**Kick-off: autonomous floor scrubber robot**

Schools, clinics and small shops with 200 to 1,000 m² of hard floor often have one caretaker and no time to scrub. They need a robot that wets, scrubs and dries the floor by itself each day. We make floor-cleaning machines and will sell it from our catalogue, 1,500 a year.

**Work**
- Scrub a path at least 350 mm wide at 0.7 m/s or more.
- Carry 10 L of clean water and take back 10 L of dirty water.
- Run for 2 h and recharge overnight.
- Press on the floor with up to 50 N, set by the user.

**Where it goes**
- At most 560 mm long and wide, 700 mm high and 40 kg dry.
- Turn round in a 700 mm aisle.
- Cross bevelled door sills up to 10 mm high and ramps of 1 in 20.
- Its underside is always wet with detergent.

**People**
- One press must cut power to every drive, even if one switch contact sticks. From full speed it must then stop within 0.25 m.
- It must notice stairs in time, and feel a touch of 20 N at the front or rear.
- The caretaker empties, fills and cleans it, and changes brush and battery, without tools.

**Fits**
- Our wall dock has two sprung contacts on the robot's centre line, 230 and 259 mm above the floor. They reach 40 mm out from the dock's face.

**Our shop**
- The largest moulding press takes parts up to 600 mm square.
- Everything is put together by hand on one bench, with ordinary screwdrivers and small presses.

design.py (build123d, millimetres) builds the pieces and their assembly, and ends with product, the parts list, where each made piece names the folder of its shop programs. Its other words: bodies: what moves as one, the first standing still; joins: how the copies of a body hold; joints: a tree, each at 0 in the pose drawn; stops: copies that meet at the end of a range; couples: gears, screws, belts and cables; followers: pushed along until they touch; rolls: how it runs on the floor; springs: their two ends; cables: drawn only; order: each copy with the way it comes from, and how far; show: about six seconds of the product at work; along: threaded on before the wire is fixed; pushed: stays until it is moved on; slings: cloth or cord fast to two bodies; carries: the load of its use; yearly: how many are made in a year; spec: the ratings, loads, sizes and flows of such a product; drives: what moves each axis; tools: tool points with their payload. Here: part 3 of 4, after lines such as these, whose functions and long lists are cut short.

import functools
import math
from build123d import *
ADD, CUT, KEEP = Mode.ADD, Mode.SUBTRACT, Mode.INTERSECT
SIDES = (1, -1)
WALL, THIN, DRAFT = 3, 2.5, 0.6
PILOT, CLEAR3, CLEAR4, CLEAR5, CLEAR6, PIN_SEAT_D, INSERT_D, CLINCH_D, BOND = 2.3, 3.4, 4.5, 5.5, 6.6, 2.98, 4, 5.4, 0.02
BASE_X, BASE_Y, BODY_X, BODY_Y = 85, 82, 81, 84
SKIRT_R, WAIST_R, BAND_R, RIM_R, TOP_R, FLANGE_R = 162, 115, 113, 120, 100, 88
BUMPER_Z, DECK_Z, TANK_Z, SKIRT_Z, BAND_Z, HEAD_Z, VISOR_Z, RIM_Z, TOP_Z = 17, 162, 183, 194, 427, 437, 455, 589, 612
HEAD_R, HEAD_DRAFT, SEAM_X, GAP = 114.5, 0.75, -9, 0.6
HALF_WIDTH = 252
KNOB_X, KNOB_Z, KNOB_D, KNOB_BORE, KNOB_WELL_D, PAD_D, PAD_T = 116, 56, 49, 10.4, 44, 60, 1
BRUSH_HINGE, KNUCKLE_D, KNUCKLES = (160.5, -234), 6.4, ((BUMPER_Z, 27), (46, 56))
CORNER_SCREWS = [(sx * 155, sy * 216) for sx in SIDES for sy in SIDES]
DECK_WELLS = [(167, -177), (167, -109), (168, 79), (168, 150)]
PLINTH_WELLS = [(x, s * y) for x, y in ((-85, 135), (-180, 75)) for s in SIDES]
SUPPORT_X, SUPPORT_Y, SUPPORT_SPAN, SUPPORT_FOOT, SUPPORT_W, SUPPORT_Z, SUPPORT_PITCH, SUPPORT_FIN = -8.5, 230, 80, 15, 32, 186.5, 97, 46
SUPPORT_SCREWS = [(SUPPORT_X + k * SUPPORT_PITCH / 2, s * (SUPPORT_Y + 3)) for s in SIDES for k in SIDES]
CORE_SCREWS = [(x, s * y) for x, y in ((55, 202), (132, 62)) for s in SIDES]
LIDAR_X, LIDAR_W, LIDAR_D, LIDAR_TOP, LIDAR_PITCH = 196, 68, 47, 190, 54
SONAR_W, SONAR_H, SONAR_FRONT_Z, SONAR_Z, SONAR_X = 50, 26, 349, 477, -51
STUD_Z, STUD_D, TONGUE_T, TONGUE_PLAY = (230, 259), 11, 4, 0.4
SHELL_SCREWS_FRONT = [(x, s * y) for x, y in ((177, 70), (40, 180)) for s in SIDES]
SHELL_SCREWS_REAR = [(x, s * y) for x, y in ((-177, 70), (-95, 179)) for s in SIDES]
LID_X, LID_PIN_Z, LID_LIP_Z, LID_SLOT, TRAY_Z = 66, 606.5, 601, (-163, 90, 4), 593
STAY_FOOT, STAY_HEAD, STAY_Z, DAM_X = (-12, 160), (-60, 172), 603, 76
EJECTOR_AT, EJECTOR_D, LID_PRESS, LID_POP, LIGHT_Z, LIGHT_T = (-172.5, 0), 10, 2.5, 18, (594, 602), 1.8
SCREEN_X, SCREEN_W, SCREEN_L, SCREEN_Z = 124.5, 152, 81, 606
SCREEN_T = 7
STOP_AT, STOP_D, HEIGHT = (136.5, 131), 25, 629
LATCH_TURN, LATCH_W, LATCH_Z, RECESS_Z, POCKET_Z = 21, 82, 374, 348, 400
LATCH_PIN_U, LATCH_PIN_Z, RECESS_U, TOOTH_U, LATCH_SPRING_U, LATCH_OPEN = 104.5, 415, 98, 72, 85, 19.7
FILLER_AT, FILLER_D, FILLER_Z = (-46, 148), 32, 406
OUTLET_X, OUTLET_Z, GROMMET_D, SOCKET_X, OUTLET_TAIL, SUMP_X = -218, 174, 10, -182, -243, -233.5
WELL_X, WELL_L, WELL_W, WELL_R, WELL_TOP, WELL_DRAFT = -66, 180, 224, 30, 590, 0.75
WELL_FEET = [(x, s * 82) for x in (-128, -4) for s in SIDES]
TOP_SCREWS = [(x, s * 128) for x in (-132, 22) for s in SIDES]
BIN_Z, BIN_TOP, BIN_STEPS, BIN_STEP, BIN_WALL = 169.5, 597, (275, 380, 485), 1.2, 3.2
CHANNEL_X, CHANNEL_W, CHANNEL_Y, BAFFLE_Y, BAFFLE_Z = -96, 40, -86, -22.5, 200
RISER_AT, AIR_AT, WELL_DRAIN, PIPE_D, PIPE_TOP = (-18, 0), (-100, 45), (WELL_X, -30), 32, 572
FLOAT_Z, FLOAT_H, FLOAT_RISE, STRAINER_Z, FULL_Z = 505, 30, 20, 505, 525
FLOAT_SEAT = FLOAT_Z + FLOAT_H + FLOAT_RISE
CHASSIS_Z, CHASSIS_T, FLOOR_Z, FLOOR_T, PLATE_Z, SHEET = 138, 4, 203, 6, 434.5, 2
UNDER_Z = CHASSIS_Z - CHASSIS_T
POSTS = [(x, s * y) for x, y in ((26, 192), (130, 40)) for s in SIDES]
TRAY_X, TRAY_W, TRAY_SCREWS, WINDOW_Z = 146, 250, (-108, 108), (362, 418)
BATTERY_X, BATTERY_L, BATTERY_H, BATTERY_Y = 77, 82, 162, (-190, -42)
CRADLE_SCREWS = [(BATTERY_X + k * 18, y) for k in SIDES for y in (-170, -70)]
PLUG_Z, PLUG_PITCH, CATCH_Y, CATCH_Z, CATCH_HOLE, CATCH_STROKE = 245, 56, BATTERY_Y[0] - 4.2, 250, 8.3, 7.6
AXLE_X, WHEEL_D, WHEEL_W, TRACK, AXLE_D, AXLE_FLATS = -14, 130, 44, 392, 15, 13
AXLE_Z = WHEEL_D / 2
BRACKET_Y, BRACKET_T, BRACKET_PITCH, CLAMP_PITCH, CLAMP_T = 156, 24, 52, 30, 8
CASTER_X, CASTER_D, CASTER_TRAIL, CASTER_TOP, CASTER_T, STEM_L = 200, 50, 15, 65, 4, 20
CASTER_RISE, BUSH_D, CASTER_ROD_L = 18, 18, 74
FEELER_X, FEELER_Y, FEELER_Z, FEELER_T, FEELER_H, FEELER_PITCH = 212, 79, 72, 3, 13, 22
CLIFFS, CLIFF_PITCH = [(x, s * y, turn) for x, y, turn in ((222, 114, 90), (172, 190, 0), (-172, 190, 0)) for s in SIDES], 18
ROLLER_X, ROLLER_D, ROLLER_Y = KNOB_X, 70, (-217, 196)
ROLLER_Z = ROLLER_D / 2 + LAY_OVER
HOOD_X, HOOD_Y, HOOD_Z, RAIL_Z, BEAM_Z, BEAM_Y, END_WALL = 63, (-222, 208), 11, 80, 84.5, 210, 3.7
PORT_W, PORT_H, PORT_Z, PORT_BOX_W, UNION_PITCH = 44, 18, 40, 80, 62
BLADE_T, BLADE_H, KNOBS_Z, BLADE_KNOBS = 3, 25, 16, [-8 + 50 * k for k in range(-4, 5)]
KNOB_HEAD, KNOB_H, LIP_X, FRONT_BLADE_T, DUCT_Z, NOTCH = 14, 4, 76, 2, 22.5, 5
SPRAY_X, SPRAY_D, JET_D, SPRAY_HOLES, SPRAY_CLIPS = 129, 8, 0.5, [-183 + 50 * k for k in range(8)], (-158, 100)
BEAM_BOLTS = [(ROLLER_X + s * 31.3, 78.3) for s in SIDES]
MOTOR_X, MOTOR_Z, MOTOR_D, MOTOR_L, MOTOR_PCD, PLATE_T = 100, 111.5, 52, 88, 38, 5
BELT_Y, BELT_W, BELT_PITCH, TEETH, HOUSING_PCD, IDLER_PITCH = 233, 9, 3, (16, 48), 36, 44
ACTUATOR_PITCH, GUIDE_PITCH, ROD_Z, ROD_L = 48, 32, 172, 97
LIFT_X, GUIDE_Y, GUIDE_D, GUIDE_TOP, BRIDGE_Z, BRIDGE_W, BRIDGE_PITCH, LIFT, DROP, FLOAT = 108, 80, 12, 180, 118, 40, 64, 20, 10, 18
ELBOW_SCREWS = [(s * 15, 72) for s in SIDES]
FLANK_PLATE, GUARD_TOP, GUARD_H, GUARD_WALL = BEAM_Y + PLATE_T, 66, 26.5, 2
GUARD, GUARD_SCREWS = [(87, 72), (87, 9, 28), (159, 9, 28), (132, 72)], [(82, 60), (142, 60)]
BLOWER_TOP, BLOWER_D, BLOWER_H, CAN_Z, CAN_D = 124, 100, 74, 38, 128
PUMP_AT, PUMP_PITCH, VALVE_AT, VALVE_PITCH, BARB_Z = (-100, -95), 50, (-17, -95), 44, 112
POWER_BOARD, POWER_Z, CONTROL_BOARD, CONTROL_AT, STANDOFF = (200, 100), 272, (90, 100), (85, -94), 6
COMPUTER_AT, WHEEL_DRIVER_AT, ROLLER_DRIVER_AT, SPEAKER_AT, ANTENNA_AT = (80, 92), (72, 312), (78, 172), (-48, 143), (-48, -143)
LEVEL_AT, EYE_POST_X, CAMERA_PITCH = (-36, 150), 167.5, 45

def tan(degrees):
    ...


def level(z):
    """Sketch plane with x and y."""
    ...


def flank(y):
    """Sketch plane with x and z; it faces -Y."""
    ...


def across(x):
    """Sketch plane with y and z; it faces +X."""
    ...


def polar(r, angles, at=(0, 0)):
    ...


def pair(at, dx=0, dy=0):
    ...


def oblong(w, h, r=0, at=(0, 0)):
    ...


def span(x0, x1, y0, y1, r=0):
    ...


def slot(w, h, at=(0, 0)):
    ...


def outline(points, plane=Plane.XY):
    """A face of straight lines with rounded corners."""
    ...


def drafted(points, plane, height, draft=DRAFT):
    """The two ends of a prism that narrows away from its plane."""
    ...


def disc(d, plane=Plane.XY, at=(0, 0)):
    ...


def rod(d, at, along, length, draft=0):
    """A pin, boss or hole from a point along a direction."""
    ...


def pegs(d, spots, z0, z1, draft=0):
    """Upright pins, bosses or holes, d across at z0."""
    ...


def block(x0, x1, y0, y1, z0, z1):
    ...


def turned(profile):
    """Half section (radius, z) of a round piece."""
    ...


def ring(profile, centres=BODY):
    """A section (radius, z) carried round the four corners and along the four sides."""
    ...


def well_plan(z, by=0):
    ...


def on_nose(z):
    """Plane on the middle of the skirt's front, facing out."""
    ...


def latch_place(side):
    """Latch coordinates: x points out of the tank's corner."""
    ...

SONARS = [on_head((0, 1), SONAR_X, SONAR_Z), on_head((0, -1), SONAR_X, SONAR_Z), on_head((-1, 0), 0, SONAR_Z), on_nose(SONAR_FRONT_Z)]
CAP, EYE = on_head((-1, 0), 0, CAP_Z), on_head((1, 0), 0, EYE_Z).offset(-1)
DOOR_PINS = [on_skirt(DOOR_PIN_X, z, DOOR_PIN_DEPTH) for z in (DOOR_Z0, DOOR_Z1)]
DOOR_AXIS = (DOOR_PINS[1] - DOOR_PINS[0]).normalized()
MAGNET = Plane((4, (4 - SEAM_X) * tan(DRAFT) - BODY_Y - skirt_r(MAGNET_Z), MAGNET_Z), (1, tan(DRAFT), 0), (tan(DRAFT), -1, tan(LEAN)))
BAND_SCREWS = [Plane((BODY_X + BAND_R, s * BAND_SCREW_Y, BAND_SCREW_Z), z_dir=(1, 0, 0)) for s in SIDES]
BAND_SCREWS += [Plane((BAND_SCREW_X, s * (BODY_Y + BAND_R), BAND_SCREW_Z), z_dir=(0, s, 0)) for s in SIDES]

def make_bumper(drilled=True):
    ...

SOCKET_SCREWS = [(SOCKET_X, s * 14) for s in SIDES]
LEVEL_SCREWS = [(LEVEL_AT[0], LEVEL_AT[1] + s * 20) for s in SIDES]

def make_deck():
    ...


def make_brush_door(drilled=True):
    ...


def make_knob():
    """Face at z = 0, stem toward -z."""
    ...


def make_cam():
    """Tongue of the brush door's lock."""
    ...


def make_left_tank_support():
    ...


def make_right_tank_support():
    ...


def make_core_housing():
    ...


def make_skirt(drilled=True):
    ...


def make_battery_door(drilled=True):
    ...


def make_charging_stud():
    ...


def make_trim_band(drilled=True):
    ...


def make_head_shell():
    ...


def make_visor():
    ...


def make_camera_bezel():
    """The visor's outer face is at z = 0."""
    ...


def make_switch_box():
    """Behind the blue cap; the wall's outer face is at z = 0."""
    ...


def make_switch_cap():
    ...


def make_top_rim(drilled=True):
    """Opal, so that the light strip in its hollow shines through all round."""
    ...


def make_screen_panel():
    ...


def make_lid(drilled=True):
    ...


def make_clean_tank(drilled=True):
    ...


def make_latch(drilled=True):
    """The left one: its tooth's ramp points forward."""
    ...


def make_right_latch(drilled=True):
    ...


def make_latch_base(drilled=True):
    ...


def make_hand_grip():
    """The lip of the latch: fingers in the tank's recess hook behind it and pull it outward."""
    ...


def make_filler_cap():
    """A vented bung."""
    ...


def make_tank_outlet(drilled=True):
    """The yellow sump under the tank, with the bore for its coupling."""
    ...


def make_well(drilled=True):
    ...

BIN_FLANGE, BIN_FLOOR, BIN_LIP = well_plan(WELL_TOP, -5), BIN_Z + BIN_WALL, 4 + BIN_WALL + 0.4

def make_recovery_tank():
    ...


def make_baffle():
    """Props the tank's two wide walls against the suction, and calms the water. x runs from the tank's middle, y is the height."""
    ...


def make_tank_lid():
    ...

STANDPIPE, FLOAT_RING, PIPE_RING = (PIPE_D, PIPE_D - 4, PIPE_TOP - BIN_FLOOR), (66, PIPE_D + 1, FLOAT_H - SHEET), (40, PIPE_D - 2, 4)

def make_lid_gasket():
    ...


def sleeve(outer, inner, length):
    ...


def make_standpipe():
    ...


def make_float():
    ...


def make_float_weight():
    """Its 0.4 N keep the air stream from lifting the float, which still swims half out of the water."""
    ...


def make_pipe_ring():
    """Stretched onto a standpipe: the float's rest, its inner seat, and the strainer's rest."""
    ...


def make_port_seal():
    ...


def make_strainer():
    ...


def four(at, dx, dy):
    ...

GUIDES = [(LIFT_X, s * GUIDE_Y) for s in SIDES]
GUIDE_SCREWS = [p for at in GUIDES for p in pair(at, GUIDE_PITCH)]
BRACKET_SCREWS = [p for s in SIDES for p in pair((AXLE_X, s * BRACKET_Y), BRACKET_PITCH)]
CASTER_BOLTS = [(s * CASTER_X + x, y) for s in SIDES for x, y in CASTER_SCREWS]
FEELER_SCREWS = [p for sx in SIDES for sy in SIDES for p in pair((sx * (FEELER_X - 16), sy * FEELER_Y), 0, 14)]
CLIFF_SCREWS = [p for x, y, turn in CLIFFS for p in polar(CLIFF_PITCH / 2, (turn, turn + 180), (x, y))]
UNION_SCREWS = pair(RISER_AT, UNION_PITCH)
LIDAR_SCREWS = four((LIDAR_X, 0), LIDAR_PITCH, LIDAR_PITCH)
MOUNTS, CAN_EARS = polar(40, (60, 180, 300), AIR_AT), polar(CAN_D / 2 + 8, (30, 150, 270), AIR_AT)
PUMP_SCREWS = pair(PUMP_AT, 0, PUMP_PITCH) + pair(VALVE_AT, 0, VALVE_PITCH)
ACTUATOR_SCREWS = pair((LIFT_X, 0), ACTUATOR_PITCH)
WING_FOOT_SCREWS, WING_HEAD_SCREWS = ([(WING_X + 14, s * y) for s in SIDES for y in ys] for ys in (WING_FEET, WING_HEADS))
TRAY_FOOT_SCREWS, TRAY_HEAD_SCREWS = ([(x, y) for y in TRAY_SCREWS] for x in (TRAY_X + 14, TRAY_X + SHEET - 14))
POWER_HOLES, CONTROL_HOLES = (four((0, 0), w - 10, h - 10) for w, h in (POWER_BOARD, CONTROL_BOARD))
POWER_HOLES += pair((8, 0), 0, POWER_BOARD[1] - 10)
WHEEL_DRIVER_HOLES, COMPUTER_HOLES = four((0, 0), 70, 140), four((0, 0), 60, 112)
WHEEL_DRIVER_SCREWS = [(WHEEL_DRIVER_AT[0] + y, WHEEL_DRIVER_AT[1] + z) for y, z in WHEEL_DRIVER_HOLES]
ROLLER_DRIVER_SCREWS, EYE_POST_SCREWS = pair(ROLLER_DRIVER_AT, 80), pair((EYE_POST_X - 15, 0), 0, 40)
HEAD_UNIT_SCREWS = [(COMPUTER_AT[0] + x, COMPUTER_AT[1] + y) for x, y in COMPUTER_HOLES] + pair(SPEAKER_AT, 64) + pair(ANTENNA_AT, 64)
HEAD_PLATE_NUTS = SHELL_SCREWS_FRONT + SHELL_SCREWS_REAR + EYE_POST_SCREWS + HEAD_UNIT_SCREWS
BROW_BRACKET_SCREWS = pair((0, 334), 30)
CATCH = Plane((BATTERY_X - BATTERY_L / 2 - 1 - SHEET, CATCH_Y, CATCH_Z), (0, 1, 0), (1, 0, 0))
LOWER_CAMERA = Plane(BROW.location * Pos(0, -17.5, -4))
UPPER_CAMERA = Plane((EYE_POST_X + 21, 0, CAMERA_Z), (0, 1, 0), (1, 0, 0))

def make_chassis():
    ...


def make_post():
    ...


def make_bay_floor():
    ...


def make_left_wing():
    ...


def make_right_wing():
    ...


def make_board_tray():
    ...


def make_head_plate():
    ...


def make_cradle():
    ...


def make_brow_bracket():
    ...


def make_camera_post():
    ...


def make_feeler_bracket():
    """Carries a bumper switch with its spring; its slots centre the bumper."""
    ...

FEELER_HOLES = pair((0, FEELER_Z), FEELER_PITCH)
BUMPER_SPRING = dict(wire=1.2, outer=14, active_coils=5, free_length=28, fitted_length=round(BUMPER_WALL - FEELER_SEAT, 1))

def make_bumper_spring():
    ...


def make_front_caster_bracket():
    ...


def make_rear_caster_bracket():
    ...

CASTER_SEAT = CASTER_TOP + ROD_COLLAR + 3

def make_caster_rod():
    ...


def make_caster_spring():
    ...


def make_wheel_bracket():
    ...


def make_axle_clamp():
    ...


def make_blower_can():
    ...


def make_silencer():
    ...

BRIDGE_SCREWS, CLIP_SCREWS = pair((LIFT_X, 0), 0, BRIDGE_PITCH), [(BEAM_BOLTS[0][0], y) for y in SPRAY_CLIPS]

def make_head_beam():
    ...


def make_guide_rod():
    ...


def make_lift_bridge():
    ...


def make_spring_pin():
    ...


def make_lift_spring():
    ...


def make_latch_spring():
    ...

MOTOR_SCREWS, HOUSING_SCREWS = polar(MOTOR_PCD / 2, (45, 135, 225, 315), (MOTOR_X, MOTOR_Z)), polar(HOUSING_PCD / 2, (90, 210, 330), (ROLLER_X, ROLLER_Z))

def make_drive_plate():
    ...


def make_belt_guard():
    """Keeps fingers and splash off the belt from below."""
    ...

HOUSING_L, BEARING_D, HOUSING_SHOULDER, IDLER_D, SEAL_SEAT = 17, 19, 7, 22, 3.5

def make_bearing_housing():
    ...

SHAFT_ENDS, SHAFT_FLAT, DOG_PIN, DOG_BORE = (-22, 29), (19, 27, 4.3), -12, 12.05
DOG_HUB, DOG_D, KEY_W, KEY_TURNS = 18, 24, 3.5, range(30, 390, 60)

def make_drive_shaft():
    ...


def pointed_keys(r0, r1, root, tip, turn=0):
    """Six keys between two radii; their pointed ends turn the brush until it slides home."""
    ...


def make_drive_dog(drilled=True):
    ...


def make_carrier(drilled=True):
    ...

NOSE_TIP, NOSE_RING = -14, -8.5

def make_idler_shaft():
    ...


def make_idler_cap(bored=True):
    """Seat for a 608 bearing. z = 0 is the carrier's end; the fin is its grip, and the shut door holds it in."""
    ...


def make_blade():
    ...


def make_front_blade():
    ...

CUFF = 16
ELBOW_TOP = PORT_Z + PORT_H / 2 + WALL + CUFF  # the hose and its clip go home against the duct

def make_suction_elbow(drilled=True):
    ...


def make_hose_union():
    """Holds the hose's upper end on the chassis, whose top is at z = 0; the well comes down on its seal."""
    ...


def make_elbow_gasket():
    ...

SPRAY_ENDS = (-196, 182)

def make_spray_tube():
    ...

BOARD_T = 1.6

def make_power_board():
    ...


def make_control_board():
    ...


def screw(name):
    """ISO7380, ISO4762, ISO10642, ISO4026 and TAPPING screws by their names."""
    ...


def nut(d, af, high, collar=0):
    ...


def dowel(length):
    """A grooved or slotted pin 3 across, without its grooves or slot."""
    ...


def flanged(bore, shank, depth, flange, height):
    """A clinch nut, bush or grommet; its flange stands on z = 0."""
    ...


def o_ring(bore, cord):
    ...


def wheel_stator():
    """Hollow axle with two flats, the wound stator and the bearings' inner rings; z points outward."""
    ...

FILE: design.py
def wheel_rotor():
    """Shell with its magnets and the bearings' outer rings."""
    with BuildPart() as part:
        revolve(turned([(0, 22), (24, 22), (30, 20), (52, 20), (52, -20), (22, -20), (20, -21), (10.05, -21), (10.05, -11.1), (19, -11.1), (19, -16), (44.5, -16), (44.5, 16), (19, 16), (19, 9.1), (10.05, 9.1), (10.05, 17.1), (0, 17.1)]), Axis.Z)
        add(pegs(6, polar(47, range(0, 360, 60)), 20, 18), mode=CUT)
    return part.part


def wheel_brake():
    """Coil, springs and pressure plate on the stator; without current the plate bears on the shell."""
    return sleeve(59.6, 38.4, -11.8)


def tyre():
    r, half = WHEEL_D / 2, WHEEL_W / 2
    grooves = [p for z in (-8, 8) for p in ((r, z - 1.5), (r - 2, z - 1), (r - 2, z + 1), (r, z + 1.5))]
    with BuildPart() as part:
        revolve(turned([(52, -half), (r, -half, 4), *grooves, (r, half, 4), (52, half)]), Axis.Z)
    return part.part


def caster_stem():
    with BuildPart() as part:
        revolve(turned([(0, 54), (9, 54), (9, 55.5), (6, 55.5), (6, 59), (19, 59), (19, CASTER_TOP), (5, CASTER_TOP), (5, CASTER_TOP + STEM_L), (0, CASTER_TOP + STEM_L)]), Axis.Z)
    return part.part


def caster_fork():
    axle = (-CASTER_TRAIL, CASTER_D / 2)
    with BuildPart() as part:
        add(pegs(40, [(0, 0)], 55.6, 59))
        for y in (12.5, -10.5):
            extrude(outline([(-15, 56), (axle[0] - 8, axle[1] - 7, 6), (axle[0] + 5, axle[1] - 7, 5), (15, 56)], flank(y)), 2)
        add(rod(6, (axle[0], -14, axle[1]), (0, 1, 0), 28))
        add(pegs(12.1, [(0, 0)], 55.6, 59), mode=CUT)
    return part.part


def caster_wheel():
    with BuildPart() as part:
        revolve(turned([(3.05, -10.3), (7, -10.3), (8, -6), (17, -6), (18, -10), (CASTER_D / 2, -10, 3), (CASTER_D / 2, 10, 3), (18, 10), (17, 6), (8, 6), (7, 10.3), (3.05, 10.3)]), Axis.Z)
    return part.part


def motor_stator():
    """The front face is at z = 0."""
    r = MOTOR_D / 2
    with BuildPart() as part:
        revolve(turned([(3.05, 2), (10, 2), (10, 0), (r, 0, 1), (r, -MOTOR_L, 3), (0, -MOTOR_L), (0, -74), (3.05, -74), (3.05, -66.1), (13, -66.1), (13, -13.9), (3.05, -13.9)]), Axis.Z)
        add(pegs(4, polar(MOTOR_PCD / 2, (45, 135, 225, 315)), 0, -8), mode=CUT)
    return part.part


def motor_rotor():
    with BuildPart() as part:
        add(pegs(6, [(0, 0)], -73, 29) + pegs(25, [(0, 0)], -66, -14))
        add(block(2.5, 4, -4, 4, 6, 29), mode=CUT)
    return part.part


def pulley_r(teeth):
    return teeth * BELT_PITCH / math.pi / 2 - 0.38


SMALL_SET, BELT_Z = 13, BELT_Y - BEAM_Y


def pulley(teeth):
    """HTD 3M; z as on its shaft."""
    r, z0, z1 = pulley_r(teeth), BELT_Z - 5, BELT_Z + 5
    with BuildPart() as part:
        add(pegs(2 * r, [(0, 0)], z0, z1))
        add(pegs(1.8, polar(r - 0.35, [360 * k / teeth for k in range(teeth)]), z0, z1), mode=CUT)
        if teeth == TEETH[0]:
            add(pegs(19, [(0, 0)], z1, z1 + 0.8) + pegs(19, [(0, 0)], z0 - 0.8, z0) + pegs(14, [(0, 0)], 9, z0))
            add([*pegs(6, [(0, 0)], 0, 30), rod(3, (0, 0, SMALL_SET), (1, 0, 0), 8)], mode=CUT)
        else:
            add(pegs(12.8, [(0, 0)], HOUSING_L, z0))
            add([*pegs(10, [(0, 0)], 0, 30), rod(4, (0, 0, BELT_Z), (1, 0, 0), 25)], mode=CUT)
    return part.part


def belt():
    def lap(more):
        (a, ra), (b, rb) = ((Vector(*c), pulley_r(n) + more) for c, n in zip(((MOTOR_X, MOTOR_Z), (ROLLER_X, ROLLER_Z)), TEETH))
        way = (b - a).normalized()
        left, right = (way.rotate(Axis.Z, s * math.degrees(math.acos((ra - rb) / (b - a).length))) for s in SIDES)
        edges = [Edge.make_three_point_arc(a + left * ra, a - way * ra, a + right * ra), Edge.make_line(a + right * ra, b + right * rb),
                 Edge.make_three_point_arc(b + right * rb, b + way * rb, b + left * rb), Edge.make_line(b + left * rb, a + left * ra)]
        return flank(BELT_Y) * Face(Wire(edges))

    with BuildPart() as part:
        extrude(lap(1.3), BELT_W / 2, both=True)
        extrude(lap(0), BELT_W / 2, both=True, mode=CUT)
    return part.part


def roller_brush():
    """Ten rows of nylon tufts on a core with a plain socket for the idler and a ribbed one for the dog; z is the robot's y."""
    (z0, z1), end, tufts = ROLLER_Y, HOOD_Y[1], 15
    pitch = (z1 - z0) / tufts
    star = [p for a in range(0, 360, 36) for p in polar(17, [a - 7]) + polar(ROLLER_D / 2, (a - 5, a + 5)) + polar(17, [a + 7])]
    with BuildPart() as part:
        add(pegs(35, [(0, 0)], z0, end))
        add([Solid.extrude(outline(star, level(z0 + k * pitch + 1)), (0, 0, pitch - 2)).rotate(Axis.Z, 6 * abs(k - tufts // 2) + 5) for k in range(tufts)])
        add(pegs(12.2, [(0, 0)], z0, HOOD_Y[0] - NOSE_TIP) + pegs(13.2, [(0, 0)], z0, z0 + 0.9, 30), mode=CUT)
        add(pegs(DOG_D + 0.6, [(0, 0)], end, end - 24) + pegs(DOG_D + 3.6, [(0, 0)], end, end - 2.7, 30), mode=CUT)
        add(pointed_keys(DOG_HUB / 2 + 0.2, DOG_D / 2 + 1, end - 24, end - 3, 20.5))
    return part.part


def actuator_case():
    with BuildPart() as part:
        extrude(outline(oblong(ACTUATOR_PITCH + 12, 38, 6)), 4)
        revolve(turned([(0, -8), (11, -8), (11, 4), (19, 4), (19, 76, 2), (16, 76), (16, 130, 3), (0, 130)]), Axis.Z)
        add(pegs(14.1, [(0, 0)], -8, ROD_Z + ROD_L + LIFT - FLOOR_Z) + pegs(CLEAR4, pair((0, 0), ACTUATOR_PITCH), 0, 4), mode=CUT)
    return part.part


def actuator_rod():
    with BuildPart() as part:
        extrude(disc(14), ROD_L)
        add(pegs(6, [(0, 0)], 0, 14), mode=CUT)
    return part.part


def linear_bearing():
    """LMFC12L sizes, with a plastic liner."""
    with BuildPart() as part:
        add(pegs(21, [(0, 0)], -25.5, 31.5) + pegs(42, [(0, 0)], 0, 6))
        add(pegs(GUIDE_D + 0.1, [(0, 0)], -26, 32) + pegs(CLEAR4, pair((0, 0), GUIDE_PITCH), 0, 6), mode=CUT)
    return part.part


def blower():
    r, feet = BLOWER_D / 2, [(x - AIR_AT[0], y - AIR_AT[1]) for x, y in MOUNTS]
    with BuildPart() as part:
        revolve(turned([(13.5, 0), (r, 0, 4), (r, -40, 4), (32, -40), (32, -BLOWER_H, 4), (0, -BLOWER_H), (0, -30), (42, -30), (42, -12), (13.5, -12)]), Axis.Z)
        add(pegs(8, feet, -12, -30))
        add([rod(15, (x, y, -21), (x, y, 0), 14) for x, y in polar(38, range(30, 390, 60))] + pegs(CLEAR4, feet, 0, -40), mode=CUT)
    return part.part


def rubber_mount():
    high = UNDER_Z - BLOWER_TOP
    with BuildPart() as part:
        add(pegs(12, [(0, 0)], 0, high) + pegs(4, [(0, 0)], high, high + 6))
        add(pegs(4, [(0, 0)], 0, 6), mode=CUT)
    return part.part


def hanging_unit(pitch, d, length):
    """Pump or valve under its foot, with a hose barb at each end."""
    z = BARB_Z - UNDER_Z
    with BuildPart() as part:
        extrude(outline(oblong(18, pitch + 12, 3)), -3)
        add([block(-8, 8, -8, 8, -3, z), rod(d, (-length / 2, 0, z), (1, 0, 0), length), block(-length / 2, -length / 6, -d / 2, d / 2, z - d / 2, z + d / 2), rod(6, (-length / 2 - 10, 0, z), (1, 0, 0), length + 20)])
        add(pegs(CLEAR4, pair((0, 0), 0, pitch), 0, -3), mode=CUT)
    return part.part


def coupling_plug():
    with BuildPart() as part:
        revolve(turned([(2.5, -9), (3.3, -9), (4.3, -6.2), (3.8, -6.2), (3.8, 0), (6, 0), (6, 3), (4, 3), (4, 17), (3, 19), (2.5, 19)]), Axis.Z)
    return part.part


def coupling_socket():
    z = OUTLET_Z - DECK_Z
    with BuildPart() as part:
        extrude(outline(oblong(14, 36, 3)), 3)
        add([block(-14, 16, -8, 8, 0, z + 7), *pegs(6, [(10, 0)], 0, -12)])
        add([rod(12, (-14, 0, z), (1, 0, 0), 3, 35), rod(8.1, (-14, 0, z), (1, 0, 0), 13), rod(4, (-2, 0, z), (1, 0, 0), 13), *pegs(4, [(10, 0)], -12, z), *pegs(CLEAR3, [(x - SOCKET_X, y) for x, y in SOCKET_SCREWS], 0, 3)], mode=CUT)
    return part.part


def suction_hose():
    z0, z1, r, cuff = ELBOW_TOP - CUFF, CHASSIS_Z, PIPE_D / 2, PIPE_D / 2 - 0.75
    folds = [(r + 1.5 + 2.5 * (k % 2), ELBOW_TOP + 2 + 4 * k) for k in range(13)]
    with BuildPart() as part:
        revolve(turned([(r + 2, z0), (r + 2, ELBOW_TOP), *folds, (r + 2, z1 - CUFF), (r + 2, z1), (cuff, z1), (cuff, z1 - CUFF), *((x - 1.2, z) for x, z in folds[::-1]), (cuff, ELBOW_TOP), (cuff, z0)]), Axis.Z)
    return part.part


def hose_clip():
    r = PIPE_D / 2 + 2
    with BuildPart() as part:
        add(pegs(2 * r + 1.6, [(0, 0)], 0, 8) + [block(-0.4 + x, 0.4 + x, r - 2, r + 4, 0, 8) for x in (-4, 4)])
        add(pegs(2 * r, [(0, 0)], 0, 8), mode=CUT)
    return part.part


def tube_clip():
    reach = CLIP_SCREWS[0][0] - SPRAY_X
    with BuildPart() as part:
        add([block(0, reach + 4.5, -5, 5, 0, 2), block(-5.5, 5.5, -5, 5, 0, 4), rod(11, (0, -5, 4), (0, 1, 0), 10)])
        add([rod(SPRAY_D, (0, -5, 4.5), (0, 1, 0), 10), block(-9, 9, -9, 9, -5, 0), *pegs(CLEAR4, [(reach, 0)], 0, 2)], mode=CUT)
    return part.part


def tube_fitting(elbow):
    """Push-on cap or elbow; the tube's end is at z = 0."""
    with BuildPart() as part:
        add(pegs(SPRAY_D + 1, [(0, 0)], -9, 12 if elbow else 2))
        if elbow:
            add(rod(6, (0, 0, 7), (-1, 0, 0), 16))
            add([*pegs(5, [(0, 0)], 0, 9), rod(4, (0, 0, 7), (-1, 0, 0), 16)], mode=CUT)
        add(pegs(SPRAY_D, [(0, 0)], -9, 0), mode=CUT)
    return part.part


def battery():
    (y0, y1), z, half = BATTERY_Y, FLOOR_Z + SHEET, BATTERY_L / 2
    with BuildPart() as part:
        # its nose tapers: it finds the cradle's mouth, and pushes the catch aside
        middle = (BATTERY_X, z + BATTERY_H / 2)
        extrude(outline(oblong(BATTERY_L, BATTERY_H, 5, middle), flank(y1 - 18)), y1 - 18 - y0)
        loft([outline(oblong(BATTERY_L, BATTERY_H, 5, middle), flank(y1 - 18)), outline(oblong(BATTERY_L - 20, BATTERY_H - 6, 5, middle), flank(y1))], ruled=True)
        add(block(BATTERY_X - 26, BATTERY_X + 26, y0, y1, z, z + 4), mode=CUT)
        # socket at the inner end, handle at the outer
        extrude(outline(oblong(41, 17, 2, (BATTERY_X, PLUG_Z)), flank(y1)), 10, mode=CUT)
        loft(drafted(oblong(43, 19, 3, (BATTERY_X, PLUG_Z)), flank(y1), 2, 30), ruled=True, mode=CUT)
        extrude(outline(oblong(2 * half - 18, 70, 8, (BATTERY_X, z + 105)), flank(y0)), -26, mode=CUT)
        add(block(BATTERY_X - half + 8, BATTERY_X + half - 8, y0, y0 + 9, z + 98, z + 116))
    return part.part


def battery_plug():
    """z = 0 is the cradle's outer face."""
    with BuildPart() as part:
        extrude(outline(oblong(PLUG_PITCH + 12, 22, 3)), 4)
        extrude(outline(oblong(40, 16, 2), level(-10)), 22)
        loft(drafted(oblong(40, 16, 2), level(-10), -4, 20), ruled=True)
        add(pegs(CLEAR4, pair((0, 0), PLUG_PITCH), 0, 4), mode=CUT)
    return part.part


def catch_case():
    """Its shank is flared over the inside of the cradle's wall."""
    r = CATCH_HOLE / 2
    with BuildPart() as part:
        revolve(turned([(3.2, -9), (r + 1, -9), (r + 1, 0), (r, 0), (r, SHEET), (r + 0.7, SHEET), (r + 0.7, SHEET + 0.5), (3.2, SHEET + 0.5)]), Axis.Z)
    return part.part


def catch_pin():
    """Plunger and knob of the battery's catch; z = 0 is the cradle's outer face."""
    with BuildPart() as part:
        revolve(turned([(0, 9.9), (3.15, 9.9, 2), (3.15, -9), (6.35, -9), (6.35, -15, 1), (0, -15)]), Axis.Z)
    return part.part


def edge_trim():
    """It grips a sheet whose edge runs along x at z = 0."""
    with BuildPart() as part:
        extrude(outline(span(-2.2, 2.2, -4, 1.5, 0.5), across(-30)), 60)
        add(block(-30, 30, -SHEET / 2, SHEET / 2, -4, 0), mode=CUT)
    return part.part


# Sockets on the units' sides: a point on the case, and the way out
WHEEL_SOCKETS = {name: ((-48.5, y, 12), (-1, 0, 0)) for name, y in dict(left=-45, right=-24, power=12, bus=36).items()}
ROLLER_SOCKETS = {name: ((x, -28, 12), (0, -1, 0)) for name, x in dict(motor=-21, power=3, control=24).items()}
COMPUTER_SOCKETS = {name: ((x, -50, z), (0, -1, 0)) for name, (x, z) in dict(power=(-15, 17), lidar=(0, 17), lower=(15, 17), screen=(-15, 34), control=(0, 34), upper=(15, 34)).items()}
COMPUTER_SOCKETS |= dict(speaker=((-44, 36, 18), (-1, 0, 0)), antenna=((0, 50, 30), (0, 1, 0)))
SOCKET_L = 4


def boxed_unit(size, foot, holes, d=CLEAR4, fins=0, sockets=None):
    """An electronic unit in its case, on a foot 3 thick."""
    w, h, high = size
    with BuildPart() as part:
        extrude(outline(oblong(*foot, 3)), 3)
        extrude(outline(oblong(w, h, 3)), high)
        add(pegs(d, holes, 0, 3), mode=CUT)
        for at, way in (sockets or {}).values():
            extrude(outline(oblong(12, 8, 1), Plane(at, (-way[1], way[0], 0), way)), SOCKET_L)
        if fins:
            with Locations((0, 0, high)):
                with GridLocations(w / (fins + 1), 1, fins, 1):
                    Box(w / (fins + 1) - 3, h, 14, mode=CUT)
    return part.part


def cliff_sensor():
    with BuildPart() as part:
        extrude(outline(oblong(28, 16, 2)), FEELER_H)
        add(pegs(5, pair((0, 0), 0, 7), FEELER_H, FEELER_H + 1.5))
        add(pegs(CLEAR3, pair((0, 0), CLIFF_PITCH), 0, FEELER_H), mode=CUT)
    return part.part


def bumper_switch():
    with BuildPart() as part:
        extrude(outline(oblong(32, 16, 2)), FEELER_H)
        add(pegs(11, [(0, 0)], FEELER_H, FEELER_H + 11))
        add(pegs(CLEAR3, pair((0, 0), FEELER_PITCH), 0, FEELER_H) + pegs(6.1, [(0, 0)], FEELER_H + 11, FEELER_H - 7), mode=CUT)
    return part.part


def plunger(length):
    with BuildPart() as part:
        revolve(turned([(0, 0), (3, 0), (3, length, 1.5), (0, length)]), Axis.Z)
    return part.part


def lid_ejector():
    """Pressed once, its plunger throws the lid up for the fingers; pressed again, it stays in. z = 0 is the tray."""
    r = EJECTOR_D / 2
    with BuildPart() as part:
        revolve(turned([(0, -33), (r, -33), (r, 0), (r + 2, 0), (r + 2, 1.5), (4, 1.5), (4, 6), (3.05, 6), (3.05, -30), (0, -30)]), Axis.Z)
    return part.part


def light_strip():
    wall = [(TOP_R + GAP + WALL + 0.3 * (z - TRAY_Z + WALL) / (TOP_Z - TRAY_Z), z) for z in LIGHT_Z]
    return ring(wall + [(r + LIGHT_T, z) for r, z in wall[::-1]])


def lidar():
    r, base, top = LIDAR_D / 2, DECK_Z - WALL - CHASSIS_Z, LIDAR_TOP - CHASSIS_Z
    with BuildPart() as part:
        extrude(outline(oblong(LIDAR_W, LIDAR_W, 6)), base)
        revolve(turned([(0, base), (r + 3, base), (r + 3, base + 2), (r, base + 2), (r, top - 12), (r - 1.5, top - 11), (r - 2, top, 3), (0, top)]), Axis.Z)
        add(pegs(CLEAR4, four((0, 0), LIDAR_PITCH, LIDAR_PITCH), 0, base), mode=CUT)
    return part.part


def depth_camera():
    with BuildPart() as part:
        extrude(outline(slot(80, 18)), -20)
        add(pegs(13, [(-22, 0), (18, 0)], 0, -0.8) + pegs(8, [(3, 0), (-22, 0), (18, 0)], 0, -1.6) + [block(-11, -8, -5, 5, -1, 0)], mode=CUT)
        add(pegs(3, pair((0, 0), CAMERA_PITCH), -20, -14), mode=CUT)
    return part.part


def sonar():
    with BuildPart() as part:
        extrude(outline(slot(SONAR_W, SONAR_H - 0.4), level(0.3)), -15)
        extrude(outline(slot(SONAR_W + 10, SONAR_H + 7), level(-WALL)), -2)
        add(pegs(19, pair((0, 0), 23), 0.3, -0.7), mode=CUT)
        add(pegs(17, pair((0, 0), 23), -0.7, 0.3))
    return part.part


def stop_body():
    with BuildPart() as part:
        revolve(turned([(5.05, 2.5), (9.05, 2.5), (9.05, 6), (11, 6, 0.5), (11, 4.5), (10.5, 4), (10.5, 0), (8, 0), (8, -12), (7.6, -12), (7.6, -34), (0, -34), (0, -6), (5.05, -6)]), Axis.Z)
    return part.part


def stop_button():
    top = HEIGHT - TOP_Z
    with BuildPart() as part:
        revolve(turned([(0, top), (STOP_D / 2, top, 1.2), (STOP_D / 2, top - 8.5, 0.8), (9, top - 8.5), (9, 5), (5, 5), (5, -3), (0, -3)]), Axis.Z)
    return part.part


def rocker_switch():
    with BuildPart() as part:
        add([block(-10.5, 10.5, -7.5, 7.5, 0, 2), block(-9.5, 9.5, -6.35, 6.35, -11, 0), block(-3.9, 3.9, -2.4, 2.4, -17.1, -11)])
        extrude(outline([(-8.3, 2), (8.3, 2), (8.3, 5.1), (-8.3, 3.1)], flank(5)), 10)
    return part.part


def cable_bush(d):
    r = d / 2
    with BuildPart() as part:
        revolve(turned([(r - 2, 2, 1.2), (r + 2.5, 2, 0.8), (r + 2.5, 0), (r, 0), (r, -5), (r - 1, -7), (r - 2, -7)]), Axis.Z)
    return part.part


def slab(w, h, t, r=2):
    with BuildPart() as part:
        extrude(outline(oblong(w, h, r)), t)
    return part.part


# ---------------------------------------------------------------- where things stand
def facing(at, way):
    return Plane(Vector(at), z_dir=Vector(way)).location


def on_top(spots, z):
    return [Pos(x, y, z) for x, y in spots]


def beneath(spots, z):
    return [Pos(x, y, z) * Rot(180, 0, 0) for x, y in spots]


def leftward(x, y, z):
    """z points to the robot's left, y up."""
    return Plane((x, y, z), (-1, 0, 0), (0, 1, 0)).location


def rightward(x, y, z):
    return flank(y).location * Pos(x, z)


HERE = Location()
WHEELS = [leftward(AXLE_X, TRACK / 2, AXLE_Z), rightward(AXLE_X, -TRACK / 2, AXLE_Z)]
CASTERS = [Pos(s * CASTER_X, 0) * Rot(0, 0, 90 + 90 * s) for s in SIDES]
SPINDLE, MOTOR = leftward(ROLLER_X, BEAM_Y, ROLLER_Z), leftward(MOTOR_X, BEAM_Y, MOTOR_Z)
IDLER, KNOB = rightward(ROLLER_X, HOOD_Y[0], ROLLER_Z), rightward(KNOB_X, -HALF_WIDTH, KNOB_Z)
LATCHES = [latch_place(s) for s in SIDES]
FEELER_MOUNTS = [Pos(0, s * FEELER_Y) * Rot(0, 0, turn) for turn in (0, 180) for s in SIDES]
FEELERS = [at * across(FEELER_X + FEELER_T / 2).location * Pos(0, FEELER_Z) for at in FEELER_MOUNTS]
CLIFF_PLACES = [Pos(x, y, UNDER_Z) * Rot(0, 0, turn) * Rot(180, 0, 0) for x, y, turn in CLIFFS]
STUD_BACKS = [on_nose(z).location * Pos(0, 0, -WALL) * Rot(180, 0, 0) for z in STUD_Z]
POWER, CONTROL = across(TRAY_X + SHEET + STANDOFF).location * Pos(0, POWER_Z), Pos(*CONTROL_AT, PLATE_Z + STANDOFF)
WHEEL_DRIVER = Plane((TRAY_X, *WHEEL_DRIVER_AT), (0, -1, 0), (-1, 0, 0)).location
PLUG = leftward(BATTERY_X, BATTERY_Y[1] + 2 * SHEET, PLUG_Z)
FULL_LEVEL = Plane((well_plan(FULL_Z)[1][0], 0, FULL_Z), (0, 1, 0), (1, 0, -tan(WELL_DRAFT))).location
STOP, SPRAY_Z = Pos(*STOP_AT, TOP_Z), BEAM_Z + 4.5
OUTLET_FACE = OUTLET_X + 14 - (TANK_Z - OUTLET_Z) * tan(3)
TURN_RIGHT = Rot(0, 90, 0)
STAY_EYES = [Pos(*STAY_FOOT, TRAY_Z), *beneath([STAY_HEAD], STAY_Z)]
PLUG_STUDS = [PLUG * Pos(x, 0, -SHEET) for x, _ in pair((0, 0), PLUG_PITCH)]
INSERTS = [p.offset(-THIN - TONGUE_PLAY).location for p in BAND_SCREWS] + [IDLER * at for at in on_top(pair((0, 0), IDLER_PITCH), 0)]
TRIMS = [Plane((TRAY_X + SHEET / 2, y, z), along, way).location for y, z, along, way in (
    (-62, WINDOW_Z[0], (0, 1, 0), (0, 0, 1)), (-26, WINDOW_Z[1], (0, 1, 0), (0, 0, -1)), (TRAY_W / 2, 256, (0, 0, 1), (0, 1, 0)), (TRAY_W / 2, 320, (0, 0, 1), (0, 1, 0)))]

# Sheet 2 thick is too thin to tap: each clinch nut with its sheet
CLINCH_NUTS = [("Head plate", at) for at in beneath(HEAD_PLATE_NUTS, PLATE_Z - SHEET)]
CLINCH_NUTS += zip(["Left wing"] * 2 + ["Right wing"] * 2 + ["Board tray"] * 2, beneath(WING_HEAD_SCREWS + TRAY_HEAD_SCREWS, PLATE_Z - 2 * SHEET))
CLINCH_NUTS += [("Board tray", facing((TRAY_X + SHEET, y, z), (1, 0, 0))) for y, z in WHEEL_DRIVER_SCREWS]

CLINCH_NUTS += [("Board tray", facing((TRAY_X, y, z), (-1, 0, 0))) for y, z in BROW_BRACKET_SCREWS]

# Each kind of screw: its standard size and its places. Those that go into metal have a threadlocking patch
SCREWS = {
    "Post foot screw": ("ISO7380 M5x12", beneath(POSTS, UNDER_Z)),
    "Post head screw": ("ISO7380 M5x16", on_top(POSTS, FLOOR_Z)),
    "Bracket screw": ("ISO7380 M6x16", on_top(BRACKET_SCREWS, CHASSIS_Z)),
    "Clamp screw": ("ISO4762 M6x20", beneath([p for s in SIDES for p in pair((AXLE_X, s * BRACKET_Y), CLAMP_PITCH)], AXLE_Z - AXLE_FLATS / 2 - CLAMP_T)),
    "Caster screw": ("ISO7380 M4x8", beneath(CASTER_BOLTS, UNDER_Z - CASTER_T)),
    "Guide screw": ("ISO7380 M4x10", on_top(GUIDE_SCREWS, CHASSIS_Z + 6)),
    "Mount screw": ("ISO4762 M4x45", beneath(MOUNTS, BLOWER_TOP - 40)),
    "Can screw": ("ISO7380 M4x8", beneath(CAN_EARS, UNDER_Z - THIN)),
    "Pump screw": ("ISO7380 M4x8", beneath(PUMP_SCREWS, UNDER_Z - 3)),
    "Feeler bracket screw": ("ISO7380 M4x8", beneath(FEELER_SCREWS, UNDER_Z - FEELER_T)),
    "Feeler screw": ("ISO4762 M3x16", [at * Pos(x, 0, FEELER_H) for at in FEELERS for x, _ in FEELER_HOLES]),
    "Cliff screw": ("ISO4762 M3x16", beneath(CLIFF_SCREWS, UNDER_Z - FEELER_H)),
    "Union screw": ("ISO7380 M4x8", on_top(UNION_SCREWS, CHASSIS_Z + WALL)),
    "Lidar screw": ("ISO7380 M4x25", on_top(LIDAR_SCREWS, DECK_Z - WALL)),
    "Bumper screw": ("ISO7380 M4x30", on_top(CORNER_SCREWS, DECK_Z) + on_top(SUPPORT_SCREWS, DECK_Z + SHEET)),
    "Deck screw": ("ISO7380 M4x8", on_top(DECK_WELLS + PLINTH_WELLS, CHASSIS_Z + WALL)),
    "Socket screw": ("TAPPING 2.9x9.5", on_top(SOCKET_SCREWS + LEVEL_SCREWS, DECK_Z + 3)),
    "Core screw": ("TAPPING 2.9x13", on_top(CORE_SCREWS, FLOOR_Z)),
    "Actuator screw": ("ISO7380 M4x10", on_top(ACTUATOR_SCREWS, FLOOR_Z + 4)),
    "Frame foot screw": ("ISO7380 M4x8", on_top(CRADLE_SCREWS + WING_FOOT_SCREWS + TRAY_FOOT_SCREWS, FLOOR_Z + SHEET)),
    "Frame head screw": ("ISO7380 M4x8", on_top(WING_HEAD_SCREWS + TRAY_HEAD_SCREWS, PLATE_Z)),
    "Roller driver screw": ("ISO7380 M4x10", on_top(ROLLER_DRIVER_SCREWS, FLOOR_Z + 3)),
    "Wheel driver screw": ("ISO7380 M4x8", [WHEEL_DRIVER * at for at in on_top(WHEEL_DRIVER_HOLES, 3)]),
    "Power board screw": ("ISO7380 M3x6", [POWER * at for at in on_top(POWER_HOLES, BOARD_T)]),
    "Control board screw": ("ISO7380 M3x6", [CONTROL * at for at in on_top(CONTROL_HOLES, BOARD_T)]),
    "Unit screw": ("ISO7380 M4x8", on_top(HEAD_UNIT_SCREWS, PLATE_Z + 3)),
    "Brow bracket screw": ("ISO7380 M4x8", [facing((TRAY_X + 2 * SHEET, y, z), (1, 0, 0)) for y, z in BROW_BRACKET_SCREWS]),
    "Camera post screw": ("ISO7380 M4x8", on_top(EYE_POST_SCREWS, PLATE_Z + SHEET)),
    "Camera screw": ("ISO7380 M3x6", [p.location * at for p in (LOWER_CAMERA, UPPER_CAMERA) for at in beneath(pair((0, 0), CAMERA_PITCH), -22)]),
    "Band screw": ("ISO7380 M3x6", [p.location for p in BAND_SCREWS]),
    "Visor screw": ("ISO7380 M4x12", on_top(SHELL_SCREWS_FRONT, HEAD_Z + WALL + THIN)),
    "Shell screw": ("ISO7380 M4x10", on_top(SHELL_SCREWS_REAR, HEAD_Z + WALL)),
    "Well screw": ("ISO7380 M4x8", on_top(WELL_FEET, CHASSIS_Z + WALL)),
    "Top screw": ("TAPPING 4.2x16", on_top(TOP_SCREWS, TRAY_Z)),
    "Stay screw": ("TAPPING 2.9x6.5", [at * Pos(0, 0, 0.8) for at in STAY_EYES]),
    "Cam screw": ("TAPPING 2.9x9.5", [KNOB * at for at in beneath([(0, 0)], -16.6)]),
    "Rod foot screw": ("ISO10642 M5x16", beneath(GUIDES, BEAM_Z - 4)),
    "Rod head screw": ("ISO7380 M5x10", on_top(GUIDES, GUIDE_TOP + 1.2)),
    "Beam screw": ("ISO7380 M4x6", on_top(BRIDGE_SCREWS + CLIP_SCREWS, BEAM_Z + SHEET)),
    "Elbow screw": ("ISO7380 M4x8", [facing((HOOD_X - 12.1, y, z), (-1, 0, 0)) for y, z in ELBOW_SCREWS]),
    "Drive plate screw": ("ISO7380 M5x16", [leftward(x, FLANK_PLATE, z) for x, z in BEAM_BOLTS]),
    "Motor screw": ("ISO7380 M4x10", [leftward(x, FLANK_PLATE, z) for x, z in MOTOR_SCREWS]),
    "Housing screw": ("ISO7380 M4x8", [leftward(x, FLANK_PLATE + 3, z) for x, z in HOUSING_SCREWS]),
    "Guard screw": ("ISO7380 M4x6", [leftward(x, FLANK_PLATE + GUARD_WALL, z) for x, z in GUARD_SCREWS]),
    "Motor set screw": ("ISO4026 M3x4", [MOTOR * Pos(2.5 + 4, 0, SMALL_SET) * TURN_RIGHT]),
    "Shaft set screw": ("ISO4026 M4x10", [SPINDLE * Pos(SHAFT_FLAT[2] + 10, 0, BELT_Z) * TURN_RIGHT]),
    "Idler screw": ("ISO7380 M3x6", [IDLER * at for at in on_top(pair((0, 0), IDLER_PITCH), THIN)]),
}


def screws(name):
    size, places = SCREWS[name]
    return [at * screw(size) for at in places]


def each(piece, places):
    return [at * piece for at in places]


if __name__ == "__main__":
    seal = make_port_seal()
    assembly = Compound(children=[
        HERE * make_chassis(),  # Chassis-1
        *each(make_post(), on_top(POSTS, CHASSIS_Z)),  # Post
        HERE * make_bay_floor(),  # Bay floor-1
        HERE * make_left_wing(),  # Left wing-1
        HERE * make_right_wing(),  # Right wing-1
        HERE * make_board_tray(),  # Board tray-1
        HERE * make_head_plate(),  # Head plate-1
        HERE * make_cradle(),  # Battery cradle-1
        HERE * make_brow_bracket(),  # Brow bracket-1
        HERE * make_camera_post(),  # Camera post-1
        *each(flanged(4, CLINCH_D, 0.9, 7.9, 2), [at for _, at in CLINCH_NUTS]),  # Clinch nut
        *each(edge_trim(), TRIMS),  # Edge trim
        *each(make_feeler_bracket(), FEELER_MOUNTS),  # Feeler bracket

        *each(make_wheel_bracket(), [rightward(AXLE_X, s * BRACKET_Y + BRACKET_T / 2, AXLE_Z) for s in SIDES]),  # Wheel bracket
        *each(make_axle_clamp(), [Pos(AXLE_X, s * BRACKET_Y, AXLE_Z - AXLE_FLATS / 2 - CLAMP_T) for s in SIDES]),  # Axle clamp
        *each(wheel_stator(), WHEELS),  # Wheel stator
        *each(wheel_rotor(), WHEELS),  # Wheel rotor
        *each(wheel_brake(), [at * Pos(0, 0, -4) for at in WHEELS]),  # Wheel brake
        *each(tyre(), WHEELS),  # Tyre
        CASTERS[0] * make_front_caster_bracket(),  # Front caster bracket-1
        CASTERS[1] * make_rear_caster_bracket(),  # Rear caster bracket-1
        *each(caster_stem(), CASTERS),  # Caster stem
        *each(caster_fork(), CASTERS),  # Caster fork
        *each(caster_wheel(), [at * leftward(-CASTER_TRAIL, 0, CASTER_D / 2) for at in CASTERS]),  # Caster wheel
        Pos(CASTER_X, 0, CASTER_TOP + CASTER_T) * nut(10, 16, 8.4, 3),  # Caster nut-1
        Pos(-CASTER_X, 0, CASTER_TOP) * make_caster_rod(),  # Caster rod-1
        Pos(-CASTER_X, 0, CASTER_SEAT) * make_caster_spring(),  # Caster spring-1
        *each(flanged(BUSH_D - 2, BUSH_D, 3, 24, 1), [Pos(-CASTER_X, 0, CASTER_TOP + CASTER_RISE + CASTER_T), *beneath([(-CASTER_X, 0)], UNDER_Z)]),  # Caster bush

        *each(linear_bearing(), on_top(GUIDES, CHASSIS_Z)),  # Linear bearing
        Pos(LIFT_X, 0, FLOOR_Z) * actuator_case(),  # Lift actuator-1
        Pos(LIFT_X, 0, ROD_Z) * actuator_rod(),  # Lift rod-1
        Pos(LIFT_X, 0, BRIDGE_Z - SHEET) * make_spring_pin(),  # Spring pin-1
        Pos(LIFT_X, 0, BRIDGE_Z) * make_lift_spring(),  # Lift spring-1
        Pos(LIFT_X, 0, BRIDGE_Z - SHEET - 1.6) * sleeve(12, 6.4, 1.6),  # Lift washer-1
        Pos(LIFT_X, 0, BRIDGE_Z - SHEET - 1.6) * Rot(180, 0, 0) * nut(6, 10, 5.2, 1.8),  # Lift nut-1
        Pos(LIFT_X, 0, BEAM_Z) * make_lift_bridge(),  # Lift bridge-1
        HERE * make_head_beam(),  # Head beam-1
        *each(make_guide_rod(), on_top(GUIDES, BEAM_Z)),  # Guide rod
        *each(sleeve(15, 5.3, 1.2), on_top(GUIDES, GUIDE_TOP)),  # Rod washer
        HERE * make_drive_plate(),  # Drive plate-1
        MOTOR * motor_stator(),  # Roller motor-1
        MOTOR * motor_rotor(),  # Roller motor rotor-1
        MOTOR * pulley(TEETH[0]),  # Motor pulley-1
        SPINDLE * pulley(TEETH[1]),  # Shaft pulley-1
        HERE * belt(),  # Belt-1
        HERE * make_belt_guard(),  # Belt guard-1
        SPINDLE * make_bearing_housing(),  # Bearing housing-1
        *each(sleeve(BEARING_D, 13.4, 5), [SPINDLE * Pos(0, 0, HOUSING_SHOULDER + z) for z in (0, 5)]),  # Shaft bearing outer
        *each(sleeve(12.9, 10, 5), [SPINDLE * Pos(0, 0, HOUSING_SHOULDER + z) for z in (0, 5)]),  # Shaft bearing inner
        *each(sleeve(BEARING_D + 0.2, 12, 3), [SPINDLE * Pos(0, 0, SEAL_SEAT - 3), IDLER * Pos(0, 0, -SEAL_SEAT)]),  # Lip seal
        SPINDLE * make_drive_shaft(),  # Drive shaft-1
        SPINDLE * make_drive_dog(),  # Drive dog-1
        SPINDLE * Pos(-9, 0, DOG_PIN) * TURN_RIGHT * dowel(18),  # Dog pin-1
        HERE * make_carrier(),  # Carrier-1
        leftward(ROLLER_X, 0, ROLLER_Z) * roller_brush(),  # Roller-1
        IDLER * make_idler_cap(),  # Idler cap-1
        IDLER * Pos(0, 0, 0.5) * sleeve(IDLER_D, 13, 7),  # Idler bearing outer-1
        IDLER * Pos(0, 0, 0.5) * sleeve(12.5, 8, 7),  # Idler bearing inner-1
        IDLER * make_idler_shaft(),  # Idler shaft-1
        IDLER * Pos(0, 0, NOSE_RING) * o_ring(9.5, 1.5),  # Idler ring-1
        across(HOOD_X - BLADE_T).location * make_blade(),  # Blade-1
        across(LIP_X - FRONT_BLADE_T - 0.1).location * make_front_blade(),  # Front blade-1
        *each(sleeve(INSERT_D, 3, -4), INSERTS),  # Threaded insert
        HERE * make_suction_elbow(),  # Suction elbow-1
        across(HOOD_X - 2).location * Pos(0, PORT_Z) * make_elbow_gasket(),  # Elbow gasket-1
        Pos(*RISER_AT) * suction_hose(),  # Suction hose-1
        *each(hose_clip(), [Pos(*RISER_AT, z) for z in (ELBOW_TOP - CUFF, CHASSIS_Z - CUFF + 3)]),  # Hose clip
        Pos(*RISER_AT, CHASSIS_Z) * make_hose_union(),  # Hose union-1
        Pos(SPRAY_X, 0, SPRAY_Z) * make_spray_tube(),  # Spray tube-1
        *each(tube_clip(), [Pos(SPRAY_X, y, BEAM_Z) for y in SPRAY_CLIPS]),  # Tube clip
        rightward(SPRAY_X, SPRAY_ENDS[0], SPRAY_Z) * tube_fitting(True),  # Tube elbow-1
        leftward(SPRAY_X, SPRAY_ENDS[1], SPRAY_Z) * tube_fitting(False),  # Tube cap-1

        Pos(*AIR_AT, BLOWER_TOP) * blower(),  # Blower-1
        *each(rubber_mount(), on_top(MOUNTS, BLOWER_TOP)),  # Rubber mount
        Pos(*AIR_AT, UNDER_Z) * make_blower_can(),  # Blower can-1
        Pos(*AIR_AT, CAN_Z + THIN) * make_silencer(),  # Silencer-1
        *each(seal, on_top([RISER_AT, AIR_AT], DECK_Z + WALL) + on_top([AIR_AT], BLOWER_TOP) + on_top([RISER_AT], CHASSIS_Z + WALL)),  # Port seal
        Pos(*PUMP_AT, UNDER_Z) * hanging_unit(PUMP_PITCH, 32, 72),  # Pump-1
        Pos(*VALVE_AT, UNDER_Z) * hanging_unit(VALVE_PITCH, 24, 30),  # Water valve-1
        Pos(SOCKET_X, 0, DECK_Z) * coupling_socket(),  # Water socket-1

        HERE * make_bumper(),  # Bumper-1
        HERE * make_deck(),  # Deck-1
        Pos(SUPPORT_X, SUPPORT_Y, DECK_Z) * make_left_tank_support(),  # Left tank support-1
        Pos(SUPPORT_X, -SUPPORT_Y, DECK_Z) * make_right_tank_support(),  # Right tank support-1
        HERE * make_core_housing(),  # Core housing-1
        HERE * make_brush_door(),  # Brush door-1
        Pos(*BRUSH_HINGE, BUMPER_Z + 1.5) * dowel(36),  # Brush door pin-1
        KNOB * make_knob(),  # Knob-1
        KNOB * Pos(0, 0, -8.1) * o_ring(7.8, 1.6),  # Knob ring-1
        KNOB * Pos(0, 0, -15.8) * make_cam(),  # Cam-1
        KNOB * Pos(0, 0, -16.6) * sleeve(9, 3.2, 0.8),  # Cam washer-1
        HERE * make_skirt(),  # Skirt-1
        HERE * make_battery_door(),  # Battery door-1
        *each(dowel(20), [facing(DOOR_PINS[0] - DOOR_AXIS * 7, DOOR_AXIS), facing(DOOR_PINS[1] + DOOR_AXIS * 5, -DOOR_AXIS)]),  # Door pin
        MAGNET.location * Pos(0, 0, -2 * WALL) * sleeve(10, 0, 3),  # Door magnet-1
        *each(make_charging_stud(), [on_nose(z).location for z in STUD_Z]),  # Charging stud
        *each(nut(4, 7, 3.2), STUD_BACKS),  # Stud back nut
        *each(sleeve(8, 4.3, 0.8), [at * Pos(0, 0, 3.2) for at in STUD_BACKS]),  # Ring terminal
        *each(nut(4, 7, 3.2, 1.8), [at * Pos(0, 0, 4) for at in STUD_BACKS]),  # Stud nut
        HERE * make_trim_band(),  # Trim band-1
        HERE * make_head_shell(),  # Head shell-1
        HERE * make_visor(),  # Visor-1
        EYE.location * make_camera_bezel(),  # Camera bezel-1
        CAP.location * make_switch_box(),  # Switch box-1
        CAP.location * make_switch_cap(),  # Switch cap-1
        HERE * make_top_rim(),  # Top rim-1
        HERE * light_strip(),  # Light strip-1
        Pos(*EJECTOR_AT, TRAY_Z) * lid_ejector(),  # Lid ejector-1
        Pos(*EJECTOR_AT, TOP_Z - WALL - 43) * plunger(43),  # Ejector plunger-1
        HERE * make_screen_panel(),  # Screen panel-1
        HERE * make_lid(),  # Lid-1
        *each(dowel(10), [facing((LID_X, s * (BODY_Y + TOP_R - 5.5), LID_PIN_Z), (0, s, 0)) for s in SIDES]),  # Lid pin
        *each(sleeve(7, 3.2, 0.8), STAY_EYES),  # Stay eyelet

        HERE * make_well(),  # Well-1
        HERE * make_recovery_tank(),  # Recovery tank-1
        *each(make_standpipe(), on_top([RISER_AT, AIR_AT], BIN_FLOOR)),  # Standpipe
        rightward(WELL_X, BAFFLE_Y, 0) * make_baffle(),  # Baffle-1
        Pos(*RISER_AT, STRAINER_Z) * make_strainer(),  # Strainer-1
        *each(make_pipe_ring(), [Pos(*AIR_AT, FLOAT_Z - PIPE_RING[2]), Pos(*AIR_AT, FLOAT_SEAT), Pos(*RISER_AT, STRAINER_Z)]),  # Pipe ring
        Pos(*AIR_AT, FLOAT_Z + SHEET) * make_float(),  # Float-1
        Pos(*AIR_AT, FLOAT_Z) * make_float_weight(),  # Float weight-1
        Pos(0, 0, BIN_TOP - 1) * make_lid_gasket(),  # Lid gasket-1
        HERE * make_tank_lid(),  # Tank lid-1
        HERE * make_clean_tank(),  # Clean tank-1
        Pos(*FILLER_AT, FILLER_Z) * make_filler_cap(),  # Filler cap-1
        HERE * make_tank_outlet(),  # Tank outlet-1
        facing((OUTLET_FACE, 0, OUTLET_Z), (1, 0, 0)) * flanged(GROMMET_D - 2.8, GROMMET_D + 0.3, 4.5, 13, 1.6),  # Water grommet-1
        facing((OUTLET_FACE + 1.6, 0, OUTLET_Z), (1, 0, 0)) * coupling_plug(),  # Water plug-1
        *each(make_latch_base(), LATCHES),  # Latch base
        LATCHES[0] * make_latch(),  # Latch-1
        LATCHES[1] * make_right_latch(),  # Right latch-1
        *each(make_hand_grip(), LATCHES),  # Hand grip
        *each(make_latch_spring(), [at * Pos(LATCH_SPRING_U, 0, POCKET_Z + WALL) for at in LATCHES]),  # Latch spring
        *each(dowel(12), [at * facing((LATCH_PIN_U, s * (LATCH_W / 2 - 0.2), LATCH_PIN_Z), (0, -s, 0)) for at in LATCHES for s in SIDES]),  # Latch pin

        HERE * battery(),  # Battery-1
        PLUG * battery_plug(),  # Battery plug-1
        *each(sleeve(4, 0, 12), PLUG_STUDS),  # Plug stud
        *each(nut(4, 7, 3.2, 1.8), [at * Pos(0, 0, SHEET + 4) for at in PLUG_STUDS]),  # Plug nut
        CATCH.location * catch_case(),  # Battery catch-1
        CATCH.location * catch_pin(),  # Catch pin-1
        POWER * make_power_board(),  # Power board-1
        CONTROL * make_control_board(),  # Control board-1
        *each(sleeve(4.2, 3, 8), [board * at for board, holes in ((POWER, POWER_HOLES), (CONTROL, CONTROL_HOLES)) for at in on_top(holes, -8)]),  # Standoff
        WHEEL_DRIVER * boxed_unit((97, 126, 31), (97, 150), WHEEL_DRIVER_HOLES, fins=8, sockets=WHEEL_SOCKETS),  # Wheel driver-1

        Pos(*ROLLER_DRIVER_AT, FLOOR_Z) * boxed_unit((68, 56, 24), (92, 56), pair((0, 0), 80), fins=6, sockets=ROLLER_SOCKETS),  # Roller driver-1
        Pos(*COMPUTER_AT, PLATE_Z) * boxed_unit((88, 100, 48), (88, 122), COMPUTER_HOLES, fins=9, sockets=COMPUTER_SOCKETS),  # Computer-1
        Pos(*SPEAKER_AT, PLATE_Z) * boxed_unit((52, 36, 34), (76, 36), pair((0, 0), 64)),  # Speaker-1
        Pos(*ANTENNA_AT, PLATE_Z) * boxed_unit((52, 14, 70), (76, 20), pair((0, 0), 64)),  # Antenna-1
        Pos(LIDAR_X, 0, CHASSIS_Z) * lidar(),  # Lidar-1
        *each(depth_camera(), [LOWER_CAMERA.location, UPPER_CAMERA.location]),  # Depth camera
        *each(sonar(), [p.location for p in SONARS]),  # Sonar
        *each(bumper_switch(), FEELERS),  # Bumper switch
        *each(plunger(BUMPER_SPRING["fitted_length"] - 0.5), [at * Pos(0, 0, FEELER_H) for at in FEELERS]),  # Switch plunger
        *each(make_bumper_spring(), [at * Pos(0, 0, FEELER_H) for at in FEELERS]),  # Bumper spring
        *each(cliff_sensor(), CLIFF_PLACES),  # Cliff sensor
        Pos(*LEVEL_AT, DECK_Z) * boxed_unit((22, 28, 20), (16, 50), pair((0, 0), 0, 40), CLEAR3),  # Clean level sensor-1
        FULL_LEVEL * slab(22, 40, 7),  # Full level sensor-1
        Pos(SCREEN_X, 0, SCREEN_Z - SCREEN_T) * slab(98, 168, SCREEN_T),  # Screen-1
        STOP * stop_body(),  # Stop switch-1
